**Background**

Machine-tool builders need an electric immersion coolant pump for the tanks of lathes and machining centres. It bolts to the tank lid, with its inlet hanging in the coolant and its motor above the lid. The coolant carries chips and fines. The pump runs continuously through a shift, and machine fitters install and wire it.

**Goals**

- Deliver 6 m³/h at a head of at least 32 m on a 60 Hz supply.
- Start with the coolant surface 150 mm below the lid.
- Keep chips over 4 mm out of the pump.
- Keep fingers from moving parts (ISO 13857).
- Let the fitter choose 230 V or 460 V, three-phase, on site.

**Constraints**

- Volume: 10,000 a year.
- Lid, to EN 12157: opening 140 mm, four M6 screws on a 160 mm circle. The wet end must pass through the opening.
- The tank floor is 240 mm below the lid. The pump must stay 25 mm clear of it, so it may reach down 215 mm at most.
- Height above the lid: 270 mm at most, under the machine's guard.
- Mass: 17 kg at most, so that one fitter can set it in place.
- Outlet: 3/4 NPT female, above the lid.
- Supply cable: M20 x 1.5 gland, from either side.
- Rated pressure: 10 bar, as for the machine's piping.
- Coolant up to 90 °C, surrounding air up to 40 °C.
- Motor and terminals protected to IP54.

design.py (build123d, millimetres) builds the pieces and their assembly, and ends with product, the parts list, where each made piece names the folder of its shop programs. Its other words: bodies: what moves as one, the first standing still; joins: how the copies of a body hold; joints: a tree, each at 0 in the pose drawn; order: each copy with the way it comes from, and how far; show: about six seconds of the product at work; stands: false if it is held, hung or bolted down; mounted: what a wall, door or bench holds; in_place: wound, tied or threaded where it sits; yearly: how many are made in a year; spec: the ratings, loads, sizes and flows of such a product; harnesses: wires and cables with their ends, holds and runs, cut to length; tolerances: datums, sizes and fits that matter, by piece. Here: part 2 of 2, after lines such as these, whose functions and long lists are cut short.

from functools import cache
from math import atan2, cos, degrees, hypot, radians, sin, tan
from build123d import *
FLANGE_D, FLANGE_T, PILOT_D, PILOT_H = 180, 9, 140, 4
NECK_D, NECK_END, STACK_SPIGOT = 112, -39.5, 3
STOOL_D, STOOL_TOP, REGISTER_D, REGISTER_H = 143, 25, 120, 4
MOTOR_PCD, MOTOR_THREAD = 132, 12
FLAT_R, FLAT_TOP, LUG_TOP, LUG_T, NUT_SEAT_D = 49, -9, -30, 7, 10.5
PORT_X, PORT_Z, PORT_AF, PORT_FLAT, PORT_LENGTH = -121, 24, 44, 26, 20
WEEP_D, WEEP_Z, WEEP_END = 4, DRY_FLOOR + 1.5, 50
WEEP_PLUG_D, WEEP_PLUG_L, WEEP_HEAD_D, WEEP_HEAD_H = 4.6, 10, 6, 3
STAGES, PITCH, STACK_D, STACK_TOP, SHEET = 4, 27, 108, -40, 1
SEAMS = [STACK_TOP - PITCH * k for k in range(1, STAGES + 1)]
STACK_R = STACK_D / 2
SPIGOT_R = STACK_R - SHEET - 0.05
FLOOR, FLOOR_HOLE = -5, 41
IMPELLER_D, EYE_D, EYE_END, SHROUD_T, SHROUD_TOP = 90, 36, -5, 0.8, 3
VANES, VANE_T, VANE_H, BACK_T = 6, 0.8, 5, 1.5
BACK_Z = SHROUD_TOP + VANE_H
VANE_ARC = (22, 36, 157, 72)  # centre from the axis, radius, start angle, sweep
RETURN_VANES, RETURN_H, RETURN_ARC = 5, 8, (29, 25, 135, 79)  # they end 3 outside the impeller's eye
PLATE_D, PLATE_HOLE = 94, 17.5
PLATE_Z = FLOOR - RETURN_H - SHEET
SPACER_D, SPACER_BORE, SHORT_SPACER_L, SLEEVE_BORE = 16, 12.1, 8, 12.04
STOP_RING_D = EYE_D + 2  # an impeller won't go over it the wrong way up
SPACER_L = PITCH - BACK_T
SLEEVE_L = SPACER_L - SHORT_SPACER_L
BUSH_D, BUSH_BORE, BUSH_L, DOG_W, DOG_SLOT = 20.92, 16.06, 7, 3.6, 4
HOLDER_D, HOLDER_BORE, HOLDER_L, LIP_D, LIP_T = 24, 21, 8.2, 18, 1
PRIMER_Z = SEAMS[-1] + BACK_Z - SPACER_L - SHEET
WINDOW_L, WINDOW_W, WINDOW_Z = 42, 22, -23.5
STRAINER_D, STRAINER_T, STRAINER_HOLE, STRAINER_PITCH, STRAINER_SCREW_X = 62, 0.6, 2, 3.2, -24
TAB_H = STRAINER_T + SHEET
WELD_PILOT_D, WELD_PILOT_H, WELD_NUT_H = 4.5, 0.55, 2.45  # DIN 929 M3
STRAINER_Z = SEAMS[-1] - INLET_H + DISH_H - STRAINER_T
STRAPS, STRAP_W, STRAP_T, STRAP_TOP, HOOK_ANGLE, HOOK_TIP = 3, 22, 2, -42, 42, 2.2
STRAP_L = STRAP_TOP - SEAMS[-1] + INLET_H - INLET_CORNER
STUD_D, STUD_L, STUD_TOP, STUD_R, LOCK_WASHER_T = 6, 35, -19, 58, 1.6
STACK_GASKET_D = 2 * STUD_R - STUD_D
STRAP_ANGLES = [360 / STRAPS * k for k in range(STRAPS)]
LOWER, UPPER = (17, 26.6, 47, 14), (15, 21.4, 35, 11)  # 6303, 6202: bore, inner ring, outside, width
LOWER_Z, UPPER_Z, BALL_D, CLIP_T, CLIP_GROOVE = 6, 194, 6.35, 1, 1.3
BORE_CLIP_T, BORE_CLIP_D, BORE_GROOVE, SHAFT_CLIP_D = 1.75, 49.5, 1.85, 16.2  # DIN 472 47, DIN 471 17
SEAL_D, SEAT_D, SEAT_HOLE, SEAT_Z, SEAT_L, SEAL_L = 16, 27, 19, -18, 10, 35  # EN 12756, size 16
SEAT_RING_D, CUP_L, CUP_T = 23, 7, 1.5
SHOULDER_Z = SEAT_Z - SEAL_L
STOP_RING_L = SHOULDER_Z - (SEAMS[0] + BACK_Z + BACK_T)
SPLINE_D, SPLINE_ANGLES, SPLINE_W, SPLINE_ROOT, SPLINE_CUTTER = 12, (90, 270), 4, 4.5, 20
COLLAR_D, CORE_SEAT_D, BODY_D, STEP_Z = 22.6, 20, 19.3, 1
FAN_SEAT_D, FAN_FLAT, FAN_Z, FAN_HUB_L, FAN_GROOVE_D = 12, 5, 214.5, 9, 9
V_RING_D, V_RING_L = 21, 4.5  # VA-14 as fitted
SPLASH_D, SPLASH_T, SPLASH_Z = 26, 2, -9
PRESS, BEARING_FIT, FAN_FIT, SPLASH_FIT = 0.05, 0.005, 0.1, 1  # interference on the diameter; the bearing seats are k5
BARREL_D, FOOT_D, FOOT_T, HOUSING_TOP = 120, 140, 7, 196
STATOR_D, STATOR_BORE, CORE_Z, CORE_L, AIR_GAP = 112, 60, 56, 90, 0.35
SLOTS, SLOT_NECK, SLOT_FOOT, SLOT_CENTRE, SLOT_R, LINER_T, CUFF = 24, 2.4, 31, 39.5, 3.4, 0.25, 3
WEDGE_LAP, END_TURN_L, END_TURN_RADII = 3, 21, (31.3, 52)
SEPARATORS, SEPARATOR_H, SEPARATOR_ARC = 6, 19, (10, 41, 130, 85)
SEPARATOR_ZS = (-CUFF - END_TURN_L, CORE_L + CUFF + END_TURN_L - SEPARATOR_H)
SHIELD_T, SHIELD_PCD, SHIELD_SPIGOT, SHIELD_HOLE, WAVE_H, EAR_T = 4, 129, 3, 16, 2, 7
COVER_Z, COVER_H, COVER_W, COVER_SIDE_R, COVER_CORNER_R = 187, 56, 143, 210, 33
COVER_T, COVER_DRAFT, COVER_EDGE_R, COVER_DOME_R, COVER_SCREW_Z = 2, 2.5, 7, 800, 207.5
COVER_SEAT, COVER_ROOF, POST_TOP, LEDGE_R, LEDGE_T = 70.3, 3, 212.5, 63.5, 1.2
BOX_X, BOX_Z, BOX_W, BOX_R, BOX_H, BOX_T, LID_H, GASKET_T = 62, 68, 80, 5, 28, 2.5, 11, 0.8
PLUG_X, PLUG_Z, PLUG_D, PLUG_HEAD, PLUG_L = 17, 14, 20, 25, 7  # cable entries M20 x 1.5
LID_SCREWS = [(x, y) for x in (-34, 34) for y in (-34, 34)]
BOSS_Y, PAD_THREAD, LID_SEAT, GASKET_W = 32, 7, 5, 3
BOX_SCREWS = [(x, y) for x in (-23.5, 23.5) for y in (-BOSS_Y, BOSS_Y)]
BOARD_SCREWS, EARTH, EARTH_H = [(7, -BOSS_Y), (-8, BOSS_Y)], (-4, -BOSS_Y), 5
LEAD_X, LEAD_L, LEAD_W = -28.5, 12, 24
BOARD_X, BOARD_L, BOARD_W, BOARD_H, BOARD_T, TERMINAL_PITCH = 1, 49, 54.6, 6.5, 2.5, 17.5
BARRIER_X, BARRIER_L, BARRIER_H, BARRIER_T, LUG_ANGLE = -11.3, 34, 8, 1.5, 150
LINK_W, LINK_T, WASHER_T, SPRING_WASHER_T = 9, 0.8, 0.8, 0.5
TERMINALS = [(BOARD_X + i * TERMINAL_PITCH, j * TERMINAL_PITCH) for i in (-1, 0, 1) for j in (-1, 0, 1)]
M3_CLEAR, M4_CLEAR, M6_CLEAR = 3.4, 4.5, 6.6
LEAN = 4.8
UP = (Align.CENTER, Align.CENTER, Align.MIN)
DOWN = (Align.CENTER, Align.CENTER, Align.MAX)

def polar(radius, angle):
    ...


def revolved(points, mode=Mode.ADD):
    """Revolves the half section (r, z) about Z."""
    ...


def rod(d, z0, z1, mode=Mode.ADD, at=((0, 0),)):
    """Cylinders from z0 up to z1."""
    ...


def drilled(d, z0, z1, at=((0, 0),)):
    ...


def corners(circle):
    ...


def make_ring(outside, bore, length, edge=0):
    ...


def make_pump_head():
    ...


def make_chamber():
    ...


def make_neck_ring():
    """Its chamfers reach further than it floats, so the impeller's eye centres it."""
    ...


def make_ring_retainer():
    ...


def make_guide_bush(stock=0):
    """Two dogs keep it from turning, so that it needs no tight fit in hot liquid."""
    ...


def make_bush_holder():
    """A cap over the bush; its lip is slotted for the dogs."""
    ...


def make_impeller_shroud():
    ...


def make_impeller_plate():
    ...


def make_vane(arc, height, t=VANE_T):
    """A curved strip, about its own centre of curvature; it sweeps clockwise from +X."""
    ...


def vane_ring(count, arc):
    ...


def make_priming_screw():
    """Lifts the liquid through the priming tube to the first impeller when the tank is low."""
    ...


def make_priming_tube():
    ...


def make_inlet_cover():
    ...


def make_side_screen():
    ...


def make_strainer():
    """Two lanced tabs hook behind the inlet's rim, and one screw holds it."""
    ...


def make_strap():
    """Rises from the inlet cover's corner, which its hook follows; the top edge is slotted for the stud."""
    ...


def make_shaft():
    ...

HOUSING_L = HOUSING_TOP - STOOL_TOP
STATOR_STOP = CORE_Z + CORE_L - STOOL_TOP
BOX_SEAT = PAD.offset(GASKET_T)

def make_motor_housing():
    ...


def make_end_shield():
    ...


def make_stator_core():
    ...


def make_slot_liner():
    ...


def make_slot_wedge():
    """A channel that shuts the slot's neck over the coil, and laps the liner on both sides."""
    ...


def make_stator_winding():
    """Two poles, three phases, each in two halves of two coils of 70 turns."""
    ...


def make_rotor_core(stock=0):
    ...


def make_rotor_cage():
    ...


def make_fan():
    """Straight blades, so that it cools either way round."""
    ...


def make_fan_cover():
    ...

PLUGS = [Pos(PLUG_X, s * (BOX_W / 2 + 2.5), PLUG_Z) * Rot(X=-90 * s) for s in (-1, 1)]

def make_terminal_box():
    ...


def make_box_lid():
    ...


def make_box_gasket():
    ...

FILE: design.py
def board_outside():
    """Each phase lies between two barriers, which stop short of the studs that are bridged for 230 V."""
    with BuildPart() as board:
        with BuildSketch(), Locations((BOARD_X, 0)):
            RectangleRounded(BOARD_L, BOARD_W, 2)
        extrude(amount=BOARD_H, taper=2)
        with BuildSketch():
            for x, y in BOARD_SCREWS:
                SlotCenterPoint((x, y / 2), (x, y), 8.6)
        extrude(amount=2, taper=2)
        with BuildSketch(Plane.XY.offset(BOARD_H)), Locations((BARRIER_X + BARRIER_L / 2, 0)), GridLocations(0, TERMINAL_PITCH, 1, 4):
            Rectangle(BARRIER_L, BARRIER_T)
        extrude(amount=BARRIER_H, taper=1)
    return board.part


def board_inside():
    """Cored from below, with a hexagon socket for the head of each stud."""
    depth = BOARD_H - BOARD_T
    with BuildPart() as room:
        with BuildSketch(), Locations((BOARD_X, 0)):
            RectangleRounded(BOARD_L - 5, BOARD_W - 4, 1)
        extrude(amount=depth, taper=2)
        with Locations(TERMINALS):
            Cone(5.7, 5.9, depth, align=UP, mode=Mode.SUBTRACT)
        with BuildSketch(), Locations(TERMINALS):
            RegularPolygon(3.65, 6, major_radius=False)
        extrude(amount=depth, taper=1)
        rod(4.2, 0, BOARD_H, at=TERMINALS)
        rod(M4_CLEAR, 0, 2, at=BOARD_SCREWS)
    return room.part


def make_terminal_board():
    with BuildPart() as board:
        add(board_outside())
        add(board_inside(), mode=Mode.SUBTRACT)
    return board.part


def make_link():
    with BuildPart() as link:
        with BuildSketch():
            SlotCenterToCenter(TERMINAL_PITCH, LINK_W)
        extrude(amount=LINK_T)
        drilled(M4_CLEAR, 0, LINK_T, [(-TERMINAL_PITCH / 2, 0), (TERMINAL_PITCH / 2, 0)])
    return link.part


# ---------------------------------------------------------------- bought parts
def make_plug():
    with BuildPart() as plug:
        revolved([(0, -PLUG_L), (PLUG_D / 2, -PLUG_L), (PLUG_D / 2, 0), (PLUG_HEAD / 2, 0), (PLUG_HEAD / 2, 4, 1), (0, 4)])
        with Locations((0, 0, 4)):
            Box(12, 1.8, 2, align=DOWN, mode=Mode.SUBTRACT)
    return plug.part


def make_drain_plug():
    """Shuts the weep hole; drawn 0.3 a side into it"""
    shank, head = WEEP_PLUG_D / 2, WEEP_HEAD_D / 2
    with BuildPart() as plug:
        revolved([(0, -WEEP_PLUG_L), (shank - 0.8, -WEEP_PLUG_L), (shank, 2 - WEEP_PLUG_L), (shank, 0), (head, 0.5), (head, WEEP_HEAD_H, 1), (0, WEEP_HEAD_H)])
    return plug.part


def make_pan_screw(d, length, head, height):
    with BuildPart() as screw:
        revolved([(0, -length), (d / 2 - 0.4, -length), (d / 2, 0.5 - length), (d / 2, 0), (head / 2, 0), (head / 2, height, height * 0.6), (0, height)])
        with Locations((0, 0, height)), PolarLocations(0, 2, 45, 180):
            Box(head / 2, d / 5, height * 0.6, align=DOWN, mode=Mode.SUBTRACT)
    return screw.part


def make_button_screw():
    with BuildPart() as screw:
        revolved([(0, -16), (2.4, -16), (3, -15.4), (3, 0), (5.25, 0), (5.25, 1), (3.8, 3.3, 2.5), (0, 3.3)])
        with BuildSketch(Plane.XY.offset(3.3)):
            RegularPolygon(2, 6, major_radius=False)
        extrude(amount=-2, mode=Mode.SUBTRACT)
    return screw.part


def hexagon(af, height):
    """A hexagon with its corners chamfered."""
    with BuildPart() as block:
        with BuildSketch():
            RegularPolygon(af / 2, 6, major_radius=False)
        extrude(amount=height)
        revolved([(0, 0), (af * 0.48, 0), (af * 0.6, af * 0.07), (af * 0.6, height - af * 0.07), (af * 0.48, height), (0, height)], Mode.INTERSECT)
    return block.part


def make_nut(d, af, height, collar=0):
    with BuildPart() as nut:
        add(hexagon(af, height))
        if collar:
            rod(af - 1, height, height + collar)
        drilled(d, 0, height + collar)
    return nut.part


def make_weld_nut():
    with BuildPart() as nut:
        add(make_nut(3, 7.5, WELD_NUT_H))
        add(Pos(Z=-WELD_PILOT_H) * make_ring(WELD_PILOT_D - 0.06, 3, WELD_PILOT_H))
    return nut.part


def make_terminal_stud():
    with BuildPart() as stud:
        add(hexagon(7, 2.8))
        rod(4, -12, 0)
    return stud.part


def make_inner_ring(bearing):
    bore, inner, _, width = bearing
    with BuildPart() as ring:
        add(make_ring(inner, bore, width))
        with Locations((0, 0, width / 2)):
            Torus(inner / 2 + 2, BALL_D / 2 + 0.02, mode=Mode.SUBTRACT)
    return ring.part


def make_outer_ring(bearing):
    """With its seals, and the balls as one ring"""
    _, inner, outside, width = bearing
    with BuildPart() as ring:
        add(make_ring(outside, inner + 0.2, width))
        for z in (0, width - 0.3):
            drilled(outside - 7, z, z + 0.3)
        with Locations((0, 0, width / 2)):
            Torus(inner / 2 + 2, BALL_D / 2)
    return ring.part


def make_circlip(outside, bore, thickness, gap):
    with BuildPart() as clip:
        add(make_ring(outside, bore, thickness))
        Box(outside, gap, thickness, align=(Align.MIN, Align.CENTER, Align.MIN), mode=Mode.SUBTRACT)
    return clip.part


def make_wave_washer():
    """Three waves, drawn 0.2 into the bearing that it preloads."""
    with BuildPart() as washer:
        for k, rise in enumerate((0, 0, 0.2, 0.5, 0.8, 1, 1, 0.8, 0.5, 0.2) * 3):
            with BuildSketch(Plane.XZ.rotated((0, 0, 12 * k))), Locations((14.5, rise * (WAVE_H - 0.2) - 0.2)):
                Rectangle(2.75, 0.4, align=Align.MIN)
        loft(ruled=True)
    return washer.part


def make_seal_cup():
    """The rubber cup round the carbide seat, drawn 0.3 a side into its bore."""
    cup, ring = SEAT_D / 2 + 0.3, SEAT_RING_D / 2
    with BuildPart() as rubber:
        revolved([(ring - 2, 0), (cup, 0), (cup, -CUP_L), (ring, -CUP_L), (ring, -CUP_T), (ring - 2, -CUP_T)])
    return rubber.part


def make_v_ring():
    """Turns with the shaft; its lip is drawn 0.2 into the end shield."""
    bore, rim = (UPPER[0] - SPLASH_FIT) / 2, V_RING_D / 2
    with BuildPart() as ring:
        revolved([(bore, 1.1), (rim, -0.2), (rim, 0.5), (bore + 1.8, 1.3), (rim, 1.6), (rim, V_RING_L), (bore, V_RING_L)])
    return ring.part


def make_seal_head():
    """Carbide face with its O-ring, spring and driver, at the working length."""
    bore, length = (SEAL_D - PRESS) / 2, SEAL_L - SEAT_L
    driver, face = SEAL_D / 2 + 5, SEAL_D / 2 + 3
    with BuildPart() as head:
        revolved([(bore, 0), (driver, 0), (driver, 3), (face - 0.5, 3), (face - 0.5, 15), (driver, 15), (driver, length - 2), (face, length - 2),
                  (face, length), (bore, length)])
        with Locations([(0, 0, z) for z in (5, 9, 13)]):
            Torus(face, 1)
    return head.part


# ---------------------------------------------------------------- assembly
POSE = Pos(Z=FLANGE_D / 2 * cos(radians(LEAN)) + 7.5 * sin(radians(LEAN))) * Rot(X=90 + LEAN)
BOX = POSE * Pos(Z=STOOL_TOP) * BOX_SEAT.location
FLIP = Rot(X=180)
BOARD_TOP = BOX_T + BOARD_H
LUG_SEAT = BOARD_TOP + 2
LINK_ZS = (LUG_SEAT, LUG_SEAT + LINK_T)
LUG_Z = LUG_SEAT + 2 * LINK_T  # the leads' ring lugs lie here, and lift washer and nut by 0.8
LID_Z = BOX_H + GASKET_T
NOSE_Z = PRIMER_Z - SHORT_SPACER_L


def at(z, x=0, y=0, turn=0):
    return POSE * Rot(Z=turn) * Pos(x, y, z)


def vane_places(z, count, arc):
    return [at(z) * p for p in vane_ring(count, arc)]


if __name__ == "__main__":
    chamber, retainer, neck_ring = make_chamber(), make_ring_retainer(), make_neck_ring()
    shroud, back_plate, vane = make_impeller_shroud(), make_impeller_plate(), make_vane(VANE_ARC, VANE_H)
    vane_plate, return_vane = make_ring(PLATE_D, PLATE_HOLE, SHEET), make_vane(RETURN_ARC, RETURN_H)
    spacer, short_spacer = make_ring(SPACER_D, SPACER_BORE, SPACER_L), make_ring(SPACER_D, SPACER_BORE, SHORT_SPACER_L)
    screen, strap = make_side_screen(), make_strap()
    liner, wedge, separator = make_slot_liner(), make_slot_wedge(), make_vane(SEPARATOR_ARC, SEPARATOR_H, LINER_T)
    stud, strap_nut, motor_screw = Cylinder(STUD_D / 2, STUD_L, align=DOWN), make_nut(6, 10, 5.2), make_button_screw()
    m4x8, m4x10, lid_screw = make_pan_screw(4, 8, 8, 3.1), make_pan_screw(4, 10, 8, 3.1), make_pan_screw(3.5, 13, 6.6, 2.9)
    gasket, plug, link, terminal = make_box_gasket(), make_plug(), make_link(), make_terminal_stud()
    thin_nut, terminal_nut, m4_washer = make_nut(4, 7, 2), make_nut(4, 7, 3.2), make_ring(9, 4.3, WASHER_T)
    strap_washer, spring_washer = make_circlip(11.8, 6.1, LOCK_WASHER_T, 0.8), make_ring(9, 4.3, SPRING_WASHER_T)
    assembly = Compound(children=[
        at(0) * make_pump_head(),  # Pump head-1
        at(WEEP_Z, STOOL_D / 2) * Rot(Y=90) * make_drain_plug(),  # Drain plug-1
        at(STACK_TOP) * make_ring(STACK_GASKET_D, 2 * SPIGOT_R, NECK_END - STACK_TOP),  # Stack gasket-1
        *[at(z) * chamber for z in SEAMS],  # Chamber
        *[at(z + FLOOR + SHEET) * neck_ring for z in SEAMS],  # Neck ring
        *[at(z + FLOOR + SHEET) * retainer for z in SEAMS],  # Ring retainer
        *[at(z + PLATE_Z) * vane_plate for z in SEAMS[:-1]],  # Vane plate
        *[p * return_vane for z in SEAMS[:-1] for p in vane_places(z + PLATE_Z + SHEET, RETURN_VANES, RETURN_ARC)],  # Return vane
        at(SEAMS[-2] + PLATE_Z + SHEET + HOLDER_L) * FLIP * make_bush_holder(),  # Bush holder-1
        at(SEAMS[-2] + PLATE_Z + SHEET) * make_guide_bush(),  # Guide bush-1
        *[at(z + BACK_Z) * back_plate for z in SEAMS],  # Impeller plate
        *[p * vane for z in SEAMS for p in vane_places(z + SHROUD_TOP, VANES, VANE_ARC)],  # Impeller vane
        *[at(z) * shroud for z in SEAMS],  # Impeller shroud
        at(SEAMS[0] + BACK_Z + BACK_T) * make_ring(STOP_RING_D, SPACER_BORE, STOP_RING_L),  # Stop ring-1
        *[at(z + BACK_Z - SPACER_L) * spacer for z in (*SEAMS[:-2], SEAMS[-1])],  # Spacer
        *[at(z) * short_spacer for z in (SEAMS[-2] + BACK_Z - SHORT_SPACER_L, NOSE_Z)],  # Short spacer
        at(SEAMS[-1] + BACK_Z + BACK_T) * make_ring(SPACER_D, SLEEVE_BORE, SLEEVE_L, 0.3),  # Guide sleeve-1
        at(PRIMER_Z) * make_priming_screw(),  # Priming screw-1
        at(SEAMS[-1] + FLOOR) * make_priming_tube(),  # Priming tube-1
        at(NOSE_Z) * FLIP * make_ring(16, 8.4, 1.6),  # Shaft washer-1
        at(NOSE_Z - 1.6) * FLIP * make_nut(8, 13, 6.8, 2.4),  # Lock nut-1
        at(SEAMS[-1]) * make_inlet_cover(),  # Inlet cover-1
        *[at(SEAMS[-1] + WINDOW_Z, turn=180 + a) * screen for a in STRAP_ANGLES],  # Side screen
        at(STRAINER_Z) * make_strainer(),  # Strainer-1
        at(STRAINER_Z, STRAINER_SCREW_X) * FLIP * make_pan_screw(3, 5, 5.6, 2.4),  # Strainer screw-1
        at(STRAINER_Z + TAB_H, STRAINER_SCREW_X) * make_weld_nut(),  # Strainer nut-1
        *[at(STRAP_TOP - STRAP_L, STACK_R, turn=a) * strap for a in STRAP_ANGLES],  # Strap
        *[at(STUD_TOP, STUD_R, turn=a) * stud for a in STRAP_ANGLES],  # Strap stud
        *[at(LUG_TOP, STUD_R, turn=a) * strap_washer for a in STRAP_ANGLES],  # Strap washer
        *[at(LUG_TOP + LOCK_WASHER_T, STUD_R, turn=a) * Rot(Z=30) * strap_nut for a in STRAP_ANGLES],  # Strap nut
        at(0) * make_shaft(),  # Shaft-1
        at(SEAT_Z) * make_seal_cup(),  # Seal cup-1
        at(SEAT_Z - SEAT_L) * make_ring(SEAT_RING_D, SEAL_D + 1, SEAT_L - CUP_T),  # Seal seat-1
        at(SHOULDER_Z) * make_seal_head(),  # Seal head-1
        at(SPLASH_Z) * make_ring(SPLASH_D, SEAL_D - SPLASH_FIT, SPLASH_T),  # Splash ring-1
        at(LOWER_Z) * make_inner_ring(LOWER),  # Lower bearing inner-1
        at(LOWER_Z) * make_outer_ring(LOWER),  # Lower bearing outer-1
        at(LOWER_Z - CLIP_T) * make_circlip(21, SHAFT_CLIP_D, CLIP_T, 2),  # Shaft circlip-1
        at(LOWER_Z + LOWER[3]) * make_circlip(BORE_CLIP_D, 41, BORE_CLIP_T, 9),  # Bore circlip-1
        at(UPPER_Z) * make_inner_ring(UPPER),  # Upper bearing inner-1
        at(UPPER_Z) * make_outer_ring(UPPER),  # Upper bearing outer-1
        at(UPPER_Z + UPPER[3]) * make_wave_washer(),  # Wave washer-1
        at(CORE_Z) * make_rotor_core(),  # Rotor core-1
        at(CORE_Z) * make_rotor_cage(),  # Rotor cage-1
        at(STOOL_TOP) * make_motor_housing(),  # Motor housing-1
        *[at(STOOL_TOP + FOOT_T, *p) * motor_screw for p in corners(MOTOR_PCD)],  # Motor screw
        at(CORE_Z) * make_stator_core(),  # Stator core-1
        *[at(CORE_Z - CUFF, turn=360 / SLOTS * k) * liner for k in range(SLOTS)],  # Slot liner
        *[at(CORE_Z - CUFF, turn=360 / SLOTS * k) * wedge for k in range(SLOTS)],  # Slot wedge
        at(CORE_Z) * make_stator_winding(),  # Stator winding-1
        *[p * separator for z in SEPARATOR_ZS for p in vane_places(CORE_Z + z, SEPARATORS, SEPARATOR_ARC)],  # Phase separator
        at(HOUSING_TOP) * make_end_shield(),  # End shield-1
        at(FAN_Z - V_RING_L) * make_v_ring(),  # V-ring-1
        *[at(HOUSING_TOP + SHIELD_T, *p) * m4x10 for p in corners(SHIELD_PCD)],  # Shield screw
        at(FAN_Z) * make_fan(),  # Fan-1
        at(FAN_Z + FAN_HUB_L) * make_circlip(18.5, FAN_GROOVE_D, 1.1, 7.6),  # Fan clip-1
        at(COVER_Z) * make_fan_cover(),  # Fan cover-1
        *[at(COVER_SCREW_Z, 0, COVER_SEAT, a) * Rot(X=-90) * m4x8 for a in (0, 180)],  # Cover screw
        BOX * make_terminal_box(),  # Terminal box-1
        *[BOX * Pos(Z=z - GASKET_T / 2 - 0.5) * gasket for z in (0, LID_Z)],  # Box gasket
        *[BOX * Pos(*p, BOX_T) * m4x8 for p in BOX_SCREWS],  # Box screw
        BOX * Pos(Z=LID_Z) * make_box_lid(),  # Box lid-1
        *[BOX * Pos(*p, LID_Z + LID_SEAT) * lid_screw for p in LID_SCREWS],  # Lid screw
        *[BOX * p * plug for p in PLUGS],  # Blanking plug
        BOX * Pos(Z=BOX_T) * make_terminal_board(),  # Terminal board-1
        *[BOX * Pos(*p, BOX_T + 2) * m4x10 for p in BOARD_SCREWS],  # Board screw
        *[BOX * Pos(*p, BOARD_TOP - BOARD_T) * FLIP * terminal for p in TERMINALS],  # Terminal stud
        *[BOX * Pos(*p, BOARD_TOP) * thin_nut for p in TERMINALS],  # Stud nut
        *[BOX * Pos(x + TERMINAL_PITCH / 2, y, z) * link for z in LINK_ZS for x, y in TERMINALS[:3]],  # Link
        *[BOX * Pos(*p, z) * m4_washer for z in LINK_ZS for p in TERMINALS[6:]],  # Terminal washer
        *[BOX * Pos(*p, LUG_Z) * spring_washer for p in TERMINALS],  # Spring washer
        *[BOX * Pos(*p, LUG_Z + SPRING_WASHER_T) * terminal_nut for p in TERMINALS],  # Terminal nut
        BOX * Pos(*EARTH, EARTH_H) * m4_washer,  # Earth plain washer-1
        BOX * Pos(*EARTH, EARTH_H + WASHER_T) * spring_washer,  # Earth washer-1
        BOX * Pos(*EARTH, EARTH_H + WASHER_T + SPRING_WASHER_T) * m4x8,  # Earth screw-1
    ])


def spot(x, y, z, frame=POSE):
    return [round(v, 4) for v in (frame * Pos(x, y, z)).position]


def way(x, y, z, frame=POSE):
    return [round(v, 7) for v in (frame * Pos(x, y, z)).position - frame.position]


def copies(name, count, first=1):
    return [f"{name}-{k}" for k in range(first, first + count)]


def put(names, side, travel):
    return {"put": [names] if isinstance(names, str) else names, "from": side, "travel": travel}


def made(material, finish, *names, **more):
    return {n: {"folder": n.lower().replace(" ", "_"), "material": material, "finish": finish, **more} for n in names}


def bought(what, *names, **more):
    return {n: {"bought": what, **more} for n in names}


def face(d, z, **limits):
    """A face of a round piece, by a diameter and a height on it."""
    return {"at": [0, d / 2, z], **limits}


def held(datums, *features):
    return {"general": "ISO 2768-mK", "datums": [face(*p)["at"] for p in datums], "features": list(features)}


def thread(d, pitch, start, end, male=True):
    return {"male": male, "d": d, "pitch": pitch, "from": start, "to": end}


FAN_END, INLET_END, BOX_SIDE = way(0, 0, 1), way(0, 0, -1), way(1, 0, 0)
SEAL = "mechanical shaft seal EN 12756 16 mm, carbide faces, FKM, 16 bar, 40 long free and 35 fitted"
STAGE_NUMBERS = range(1, STAGES + 1)
impeller_vanes = {n: copies("Impeller vane", VANES, VANES * (n - 1) + 1) for n in STAGE_NUMBERS}
return_vanes = {n: copies("Return vane", RETURN_VANES, RETURN_VANES * (n - 1) + 1) for n in STAGE_NUMBERS[:-1]}


def impeller_steps(n):
    return {"group": f"impeller {n}", "steps": [{"put": [f"Impeller plate-{n}"]}, put(impeller_vanes[n], INLET_END, 20),
                                                put(f"Impeller shroud-{n}", INLET_END, 20)]}


def chamber_steps(n):
    bush = [put("Guide bush-1", FAN_END, 20), put("Bush holder-1", FAN_END, 20)] if n == STAGES - 1 else []
    under = [{"put": [f"Vane plate-{n}"]}, *bush, put(return_vanes[n], FAN_END, 20)] if n < STAGES else [{"put": ["Priming tube-1"]}]
    return {"group": f"chamber {n}", "steps": [*under, put(f"Chamber-{n}", FAN_END, 20), put(f"Neck ring-{n}", FAN_END, 40), put(f"Ring retainer-{n}", FAN_END, 40)]}


def phase_leads(k, phase, colour, lengths):
    """The three leads of one phase. The star point lies in the winding.

    For 460 V, as drawn, the links lie in pairs on 4-7, 5-8 and 6-9. For 230 V they go on 1-7, 2-8, 3-9, 4-5 and 5-6.
    The supply comes to 1, 2 and 3 from the machine's own breaker and overload relay.
    Tightening a nut turns its lug against a barrier.
    """
    y, exit_y = TERMINALS[k][1], (k - 1) * 7
    coil_top = END_TURN_RADII[1] - BOX_X - GASKET_T
    numbers = (k + 4, k + 7, k + 1)
    ends = {f"t{n}": {"on": f"Terminal stud-{3 * row + k + 1}", "by": "ring M4", "out": way(*polar(1 if row else -1, LUG_ANGLE), 0, BOX), "row": BOX_SIDE,
                      "at": spot(*TERMINALS[3 * row + k], LUG_Z, BOX)} for row, n in enumerate(numbers)}
    near, middle, far = ends
    return {"name": f"Phase {phase}", "after": "Link-4",
            "ends": {"coil": {"on": "Stator winding-1", "by": "lead", "at": spot(LEAD_X, exit_y, coil_top, BOX), "out": BOX_SIDE,
                              "row": FAN_END, "pitch": 2.2}, **ends},
            "holds": {"fork": {"at": spot(LEAD_X - 1, exit_y, 8, BOX), "along": BOX_SIDE}},
            "runs": [["coil", 20, "fork"], ["fork", lengths[0], spot(-22, y - 4, 24, BOX), spot(-4, y - 6, 27, BOX), spot(2, y - 6, 20, BOX), near],
                     ["fork", lengths[1], spot(-18, y + 7, 18, BOX), middle], ["fork", lengths[2], spot(-20, y + 2, 24, BOX), spot(-2, y + 6, 20, BOX), far]],
            "wires": [[net, f"coil.{pin}", f"{end}.1", f"0.5 mm2 silicone {colour}", 2.7]
                      for pin, (net, end) in enumerate(((f"{phase}2", near), (f"{phase}2", middle), (phase, far)), 1)]}


product = {
    "name": "Four-stage immersion coolant pump",
    "yearly": 10000,
    "pieces": {
        **made("cast iron", "black paint", "Pump head"),
        **made("stainless steel 304", "stainless steel", "Chamber", "Ring retainer", "Vane plate", "Return vane", "Bush holder",
               "Impeller plate", "Impeller vane", "Impeller shroud", "Stop ring", "Spacer", "Short spacer", "Priming screw", "Priming tube",
               "Inlet cover", "Side screen", "Strainer", "Strap", "Strap stud"),
        **made("stainless steel 420", "stainless steel", "Shaft"),
        **made("PTFE", "white plastic", "Neck ring"),
        **made("ceramic SiC", "dark grey", "Guide bush", "Guide sleeve"),
        **made("aramid paper", "dark grey", "Stack gasket"),
        **made("rubber NBR", "black rubber", "Splash ring", "Box gasket"),
        **made("aluminium A380", "black paint", "Motor housing", "End shield"),
        **made("aluminium A380", "aluminium", "Rotor cage"),
        **made("electrical steel M400-50A", "grey paint", "Stator core", "Rotor core"),
        **made("copper winding", "copper", "Stator winding"),
        **made("aramid paper", "white plastic", "Slot liner", "Slot wedge", "Phase separator", flexible=True),  # insulation class F
        **made("PA6-GF30", "black plastic", "Fan", "Fan cover"),
        **made("PBT-GF30 V0", "black plastic", "Terminal box", "Box lid"),
        **made("PBT-GF30 V0", "grey plastic", "Terminal board"),
        **made("brass C260", "brass", "Link"),
        # both bearings are greased for life; C3 leaves them play when pressed on and warm
        **bought("BEARING 6303-2RS C3", "Lower bearing inner", "Lower bearing outer", material="bearing steel 100Cr6", finish="steel"),
        **bought("BEARING 6202-2RS C3", "Upper bearing inner", "Upper bearing outer", material="bearing steel 100Cr6", finish="steel"),
        **bought(SEAL, "Seal cup", material="rubber FKM", finish="black rubber"),
        **bought(SEAL, "Seal seat", material="ceramic SiC", finish="dark grey"),
        **bought(SEAL, "Seal head", material="stainless steel 316", finish="stainless steel"),
        **bought("circlip DIN 471 17x1", "Shaft circlip", material="spring steel", finish="blackened steel", flexible=True),
        **bought("circlip DIN 472 47x1.75", "Bore circlip", material="spring steel", finish="blackened steel", flexible=True),
        **bought("wave spring washer 34.5x29, free height 3.5", "Wave washer", material="spring steel", finish="blackened steel", flexible=True),
        **bought("V-ring seal VA-14", "V-ring", material="rubber NBR", finish="black rubber"),
        **bought("push-in drain plug for a 4 mm hole", "Drain plug", material="rubber NBR", finish="black rubber"),
        **bought("DIN6799 9", "Fan clip"),
        **bought("ISO7089 M8", "Shaft washer", material="stainless steel 304", finish="stainless steel"),
        **bought("ISO7040 M8", "Lock nut", material="stainless steel 304", finish="stainless steel"),
        **bought("ISO4032 M6", "Strap nut", material="stainless steel 316", finish="stainless steel"),
        **bought("spring lock washer DIN 127 B6", "Strap washer", material="stainless spring steel 301", finish="stainless steel"),
        **bought("ISO7045 M3x5", "Strainer screw", material="stainless steel 304", finish="stainless steel"),
        **bought("weld nut DIN 929 M3", "Strainer nut", material="stainless steel 304", finish="stainless steel",
                 threads=[thread(3, 0.5, [0, 0, -WELD_PILOT_H], [0, 0, WELD_NUT_H], male=False)]),
        # motor, shield, cover, box, board and strainer screws go in with thread lock
        **bought("ISO7380 M6x16", "Motor screw", finish="zinc steel"),
        **bought("ISO7045 M4x10", "Shield screw", "Board screw"),
        **bought("ISO7045 M4x8", "Cover screw", "Box screw", "Earth screw"),
        **bought("TAPPING 3.5x13", "Lid screw"),
        **bought("ISO7089 M4", "Terminal washer", "Earth plain washer", material="brass", finish="brass"),
        **bought("DIN137 M4", "Spring washer", "Earth washer"),
        **bought("ISO4017 M4x12", "Terminal stud", material="brass", finish="brass"),
        **bought("ISO4035 M4", "Stud nut", material="brass", finish="brass"),
        **bought("ISO4032 M4", "Terminal nut", material="brass", finish="brass"),
        **bought("slotted blanking plug M20x1.5", "Blanking plug", material="PA6", finish="black plastic",
                 threads=[thread(PLUG_D, 1.5, [0, 0, 0], [0, 0, -PLUG_L])]),
    },
    "bodies": {
        "frame": ["Pump head-1"],
        "rotor": ["Shaft-1", "Rotor core-1", "Rotor cage-1", "Lower bearing inner-1", "Upper bearing inner-1", "Shaft circlip-1",
                  "Splash ring-1", "Seal head-1", "Fan-1", "Fan clip-1", "V-ring-1", "Stop ring-1", *copies("Spacer", 3), *copies("Short spacer", 2),
                  "Guide sleeve-1", "Priming screw-1", "Shaft washer-1", "Lock nut-1", *copies("Impeller plate", STAGES),
                  *copies("Impeller shroud", STAGES), *copies("Impeller vane", STAGES * VANES)],
    },
    "joins": [
        # Laser spot welds, in fixtures with a slot for each vane. A mandrel centres the eye on the plate's bore, and the bush on the chamber's spigot.
        *[[vane, f"Impeller {disc}-{n}", "weld"] for n, vanes in impeller_vanes.items() for vane in vanes for disc in ("plate", "shroud")],
        *[[vane, f"{disc}-{n}", "weld"] for n, vanes in return_vanes.items() for vane in vanes for disc in ("Vane plate", "Chamber")],
        ["Bush holder-1", f"Vane plate-{STAGES - 1}", "weld"],
        ["Priming tube-1", f"Chamber-{STAGES}", "weld"],
        # two laser seams from inside along each strap's lap, 2 mm each side of its middle: 65 MPa at the preload
        *[[piece, "Inlet cover-1", "weld"] for piece in copies("Side screen", STRAPS) + copies("Strap", STRAPS)],
        *[[stud, strap, "weld"] for stud, strap in zip(copies("Strap stud", STRAPS), copies("Strap", STRAPS))],
        *[[f"Ring retainer-{n}", f"Chamber-{n}", "weld"] for n in STAGE_NUMBERS],  # at the rim, 23 mm from the neck ring
        ["Strainer nut-1", "Inlet cover-1", "weld"],
        ["Rotor cage-1", "Rotor core-1", "overmould"],  # die cast in the core
        # the seal head grips by its O-ring; the fan is driven by its flat and kept by shoulder and clip
        *[[piece, "Shaft-1", "press"] for piece in ("Rotor core-1", "Lower bearing inner-1", "Upper bearing inner-1", "Splash ring-1", "V-ring-1", "Seal head-1", "Fan-1")],
        ["Seal cup-1", "Pump head-1", "press"], ["Drain plug-1", "Pump head-1", "press"],
        ["Shaft circlip-1", "Shaft-1", "snap"], ["Fan clip-1", "Shaft-1", "snap"], ["Bore circlip-1", "Pump head-1", "snap"],
        ["Stator core-1", "Motor housing-1", "press"],  # the housing is shrunk on hot
        *[[liner, piece, "glue"] for liner, wedge in zip(copies("Slot liner", SLOTS), copies("Slot wedge", SLOTS))
          for piece in ("Stator core-1", "Stator winding-1", wedge)],
        *[[paper, "Stator winding-1", "glue"] for paper in copies("Phase separator", 2 * SEPARATORS)],
    ],
    "joints": [{"name": "shaft", "type": "hinge", "on": "frame", "moves": "rotor", "at": spot(0, 0, LOWER_Z), "axis": FAN_END}],
    "order": [
        *[impeller_steps(n) for n in STAGE_NUMBERS],
        *[chamber_steps(n) for n in STAGE_NUMBERS],
        {"group": "inlet", "steps": [
            {"put": ["Inlet cover-1"]}, put("Strainer nut-1", FAN_END, 50),
            *[{"put": [f"Side screen-{k + 1}"], "path": [way(*polar(5, 360 / STRAPS * k), 0), way(0, 0, 50)]} for k in range(STRAPS)],
            *[put(f"{piece}-{k + 1}", way(*polar(1, 360 / STRAPS * k), 0), 20) for k in range(STRAPS) for piece in ("Strap", "Strap stud")]]},
        {"group": "rotor", "steps": [
            # The cage is cast in place. On its shaft, the core is ground true between centres and balanced to G2.5.
            # The bore circlip hangs loose here, and is set once the rotor is in the head
            {"put": ["Rotor core-1"]}, put("Rotor cage-1", FAN_END, 110), put("Shaft-1", INLET_END, 190),
            put("Bore circlip-1", INLET_END, 220), put(["Lower bearing inner-1", "Lower bearing outer-1"], INLET_END, 220),
            put("Shaft circlip-1", INLET_END, 205), put("Splash ring-1", INLET_END, 190),
            put(["Upper bearing inner-1", "Upper bearing outer-1"], FAN_END, 45)]},
        {"group": "stator", "steps": [
            # the coils are wound aside and drawn in together with the wedges
            {"put": ["Stator core-1"]}, put(copies("Slot liner", SLOTS), FAN_END, 100), put(copies("Slot wedge", SLOTS), FAN_END, 100),
            {"put": ["Stator winding-1"], "in_place": "wound"}, put(copies("Phase separator", SEPARATORS), INLET_END, 30),
            put(copies("Phase separator", SEPARATORS, SEPARATORS + 1), FAN_END, 30), put("Motor housing-1", FAN_END, 160)]},
        {"group": "terminals", "steps": [
            {"put": ["Terminal board-1"]}, put(copies("Terminal stud", 9), way(-1, 0, 0), 20), put(copies("Stud nut", 9), BOX_SIDE, 15)]},
        {"put": ["Pump head-1"]}, put("Drain plug-1", BOX_SIDE, 35),
        put("@rotor", FAN_END, 240), put("@stator", FAN_END, 210),
        *[{"put": [screw], "path": [way(0, 0, 20), way(*p, 0)]} for screw, p in zip(copies("Motor screw", 4), corners(60))],
        put("Wave washer-1", FAN_END, 35), put("End shield-1", FAN_END, 45), put(copies("Shield screw", 4), FAN_END, 20),
        put("Box gasket-1", BOX_SIDE, 40), put("Terminal box-1", BOX_SIDE, 40), put(copies("Box screw", 4), BOX_SIDE, 40),
        put("Earth plain washer-1", BOX_SIDE, 40), put("Earth washer-1", BOX_SIDE, 40), put("Earth screw-1", BOX_SIDE, 40),
        put("@terminals", BOX_SIDE, 40), put(copies("Board screw", 2), BOX_SIDE, 40),
        *[put(copies("Link", 3, k) + copies("Terminal washer", 3, k), BOX_SIDE, 30) for k in (1, 4)],
        put(copies("Spring washer", 9), BOX_SIDE, 30), put(copies("Terminal nut", 9), BOX_SIDE, 30),
        put("Blanking plug-1", way(0, 1, 0), 15), put("Blanking plug-2", way(0, -1, 0), 15),
        put("Box gasket-2", BOX_SIDE, 20), put("Box lid-1", BOX_SIDE, 20), put(copies("Lid screw", 4), BOX_SIDE, 25),
        put(["Seal cup-1", "Seal seat-1", "Seal head-1"], INLET_END, 180),  # cup and seat go in before the head
        *[put(piece, INLET_END, 160) for piece in (
            "Stop ring-1", "Stack gasket-1", "@impeller 1", "Spacer-1", "@chamber 1", "@impeller 2", "Spacer-2", "@chamber 2",
            "@impeller 3", "Short spacer-1", "Guide sleeve-1", "@chamber 3", "@impeller 4", "Spacer-3", "@chamber 4",
            "Priming screw-1", "Short spacer-2", "Shaft washer-1", "Lock nut-1")],
        put("@inlet", INLET_END, 150),
        # 4.5 N m with anti-seize paste gives each strap 4,200 N (3,150 at the least), against 2,940 N at the rated 10 bar
        *[{"put": [f"Strap {piece}-{k}"], "path": [way(0, 0, 12), way(*polar(20, a), 0)]} for k, a in enumerate(STRAP_ANGLES, 1) for piece in ("washer", "nut")],
        {"put": ["Strainer-1"], "path": [way(-4.5, 0, 0), way(0, 0, -15)]}, put("Strainer screw-1", INLET_END, 15),
        # the fan comes last: the shaft is held by its flat while the lock nut is tightened to 8 N m
        put("V-ring-1", FAN_END, 25), put("Fan-1", FAN_END, 25),
        {"put": ["Fan clip-1"], "path": [way(-16, 0, 0), way(0, 0, 15)]}, put("Fan cover-1", FAN_END, 60),
        put("Cover screw-1", way(0, 1, 0), 15), put("Cover screw-2", way(0, -1, 0), 15),
    ],
    "harnesses": [phase_leads(k, *lead) for k, lead in enumerate((("U", "brown", (72, 30, 62)), ("V", "black", (67, 30, 57)), ("W", "grey", (67, 38, 62))))],
    "show": [{"move": {"shaft": 180}, "seconds": 1.5}, {"move": {"shaft": 1800}, "seconds": 4.5, "steady": True}],
    "stands": False,
    "mounted": ["Pump head-1"],

    # the registers hold the rotor within 0.1 of the stator's axis, the lengths each impeller within 0.8 of its place
    "tolerances": {
        "Pump head": held([(FLANGE_D - 10, 0), (REGISTER_D, STOOL_TOP - 2)], face(REGISTER_D, STOOL_TOP - 2, size="H7"),
                          face(LOWER[2], LOWER_Z + 6, size="H7", position=0.04, ra=1.6), face(LOWER[2] - 3, LOWER_Z, place=0.1),
                          face(SEAT_D, SEAT_Z - 3, size="H8", ra=1.6), face(2 * SPIGOT_R, NECK_END - 1, size="h7", position=0.06),
                          face(STACK_D, NECK_END, place=0.05)),
        "End shield": held([(BARREL_D, 0), (STATOR_D, -1)], face(STATOR_D, -1, size="js7"), face(UPPER[2], 4, size="H7", position=0.04, ra=1.6)),
        "Motor housing": held([(MOTOR_PCD, 0), (REGISTER_D, -1)], face(REGISTER_D, -1, size="js7"),
                              *(face(STATOR_D, z, size="H7", position=0.05) for z in (STATOR_STOP - 20, HOUSING_L - 2))),
        "Shaft": held([(COLLAR_D - 2, LOWER_Z + LOWER[3]), (LOWER[0], LOWER_Z + 6)], face(LOWER[0], LOWER_Z + 6, size="js5", ra=0.8),
                      face(UPPER[0], UPPER_Z + 5, size="js5", position=0.02, ra=0.8), face(CORE_SEAT_D, CORE_Z + 20, size="js6"),
                      face(SEAL_D, SHOULDER_Z + 15, size="h6", ra=0.8), {"at": [SPLINE_D / 2 + 1, 0, SHOULDER_Z], "place": 0.05}),
        "Rotor core": held([(CORE_SEAT_D + 4, 0), (CORE_SEAT_D, 20)], face(STATOR_BORE - 2 * AIR_GAP, 20, size="h8", position=0.03)),
        "Chamber": held([(STACK_D - 1.5, 0), (2 * SPIGOT_R, -1)], face(STACK_D - SHEET, PITCH, place=0.1)),
        **{name: held([(SPACER_D - 2, 0)], face(SPACER_D - 2, length, place=0.03))
           for name, length in (("Stop ring", STOP_RING_L), ("Spacer", SPACER_L), ("Short spacer", SHORT_SPACER_L))},
        "Guide sleeve": held([(SPACER_D - 2, 0), (SLEEVE_BORE, 5)], face(SPACER_D, 5, size="h6"), face(SPACER_D - 2, SLEEVE_L, place=0.03)),
        "Guide bush": held([(LIP_D, 0), (BUSH_D, 3)], face(BUSH_BORE, 3, size="H7"), face(BUSH_D, 3, size="h7")),
        "Bush holder": held([(HOLDER_D - 1.5, HOLDER_L)], face(HOLDER_BORE, 4, size="H8")),
    },
    "spec": {
        # 230 or 460 V, three-phase; 90 C is the liquid's limit, the air's is 40 C
        "volts": 460, "watts": 1510, "rpm": 3450, "ip": 54, "celsius": [0, 90], "grams": 15000, "size": [225, 440, 180],
        "mates": [["Pump head-1", "3/4 NPT"], ["Pump head-1", "PCD 160"], ["Terminal box-1", "M20x1.5"]],
        "loads": [{"joint": "shaft", "newton_metres": 4.2}, {"in": "Pump head-1", "bar": 10}, {"in": "Chamber-1", "bar": 10},
                  {"on": "Shaft-1", "newtons": 450, "way": INLET_END}],
        "flows": [{"of": "water", "bar": 5.2, "in": spot(10, 0, STRAINER_Z + 8), "out": spot(PORT_X + 5, 0, PORT_Z), "bore": 4}],
    },
}
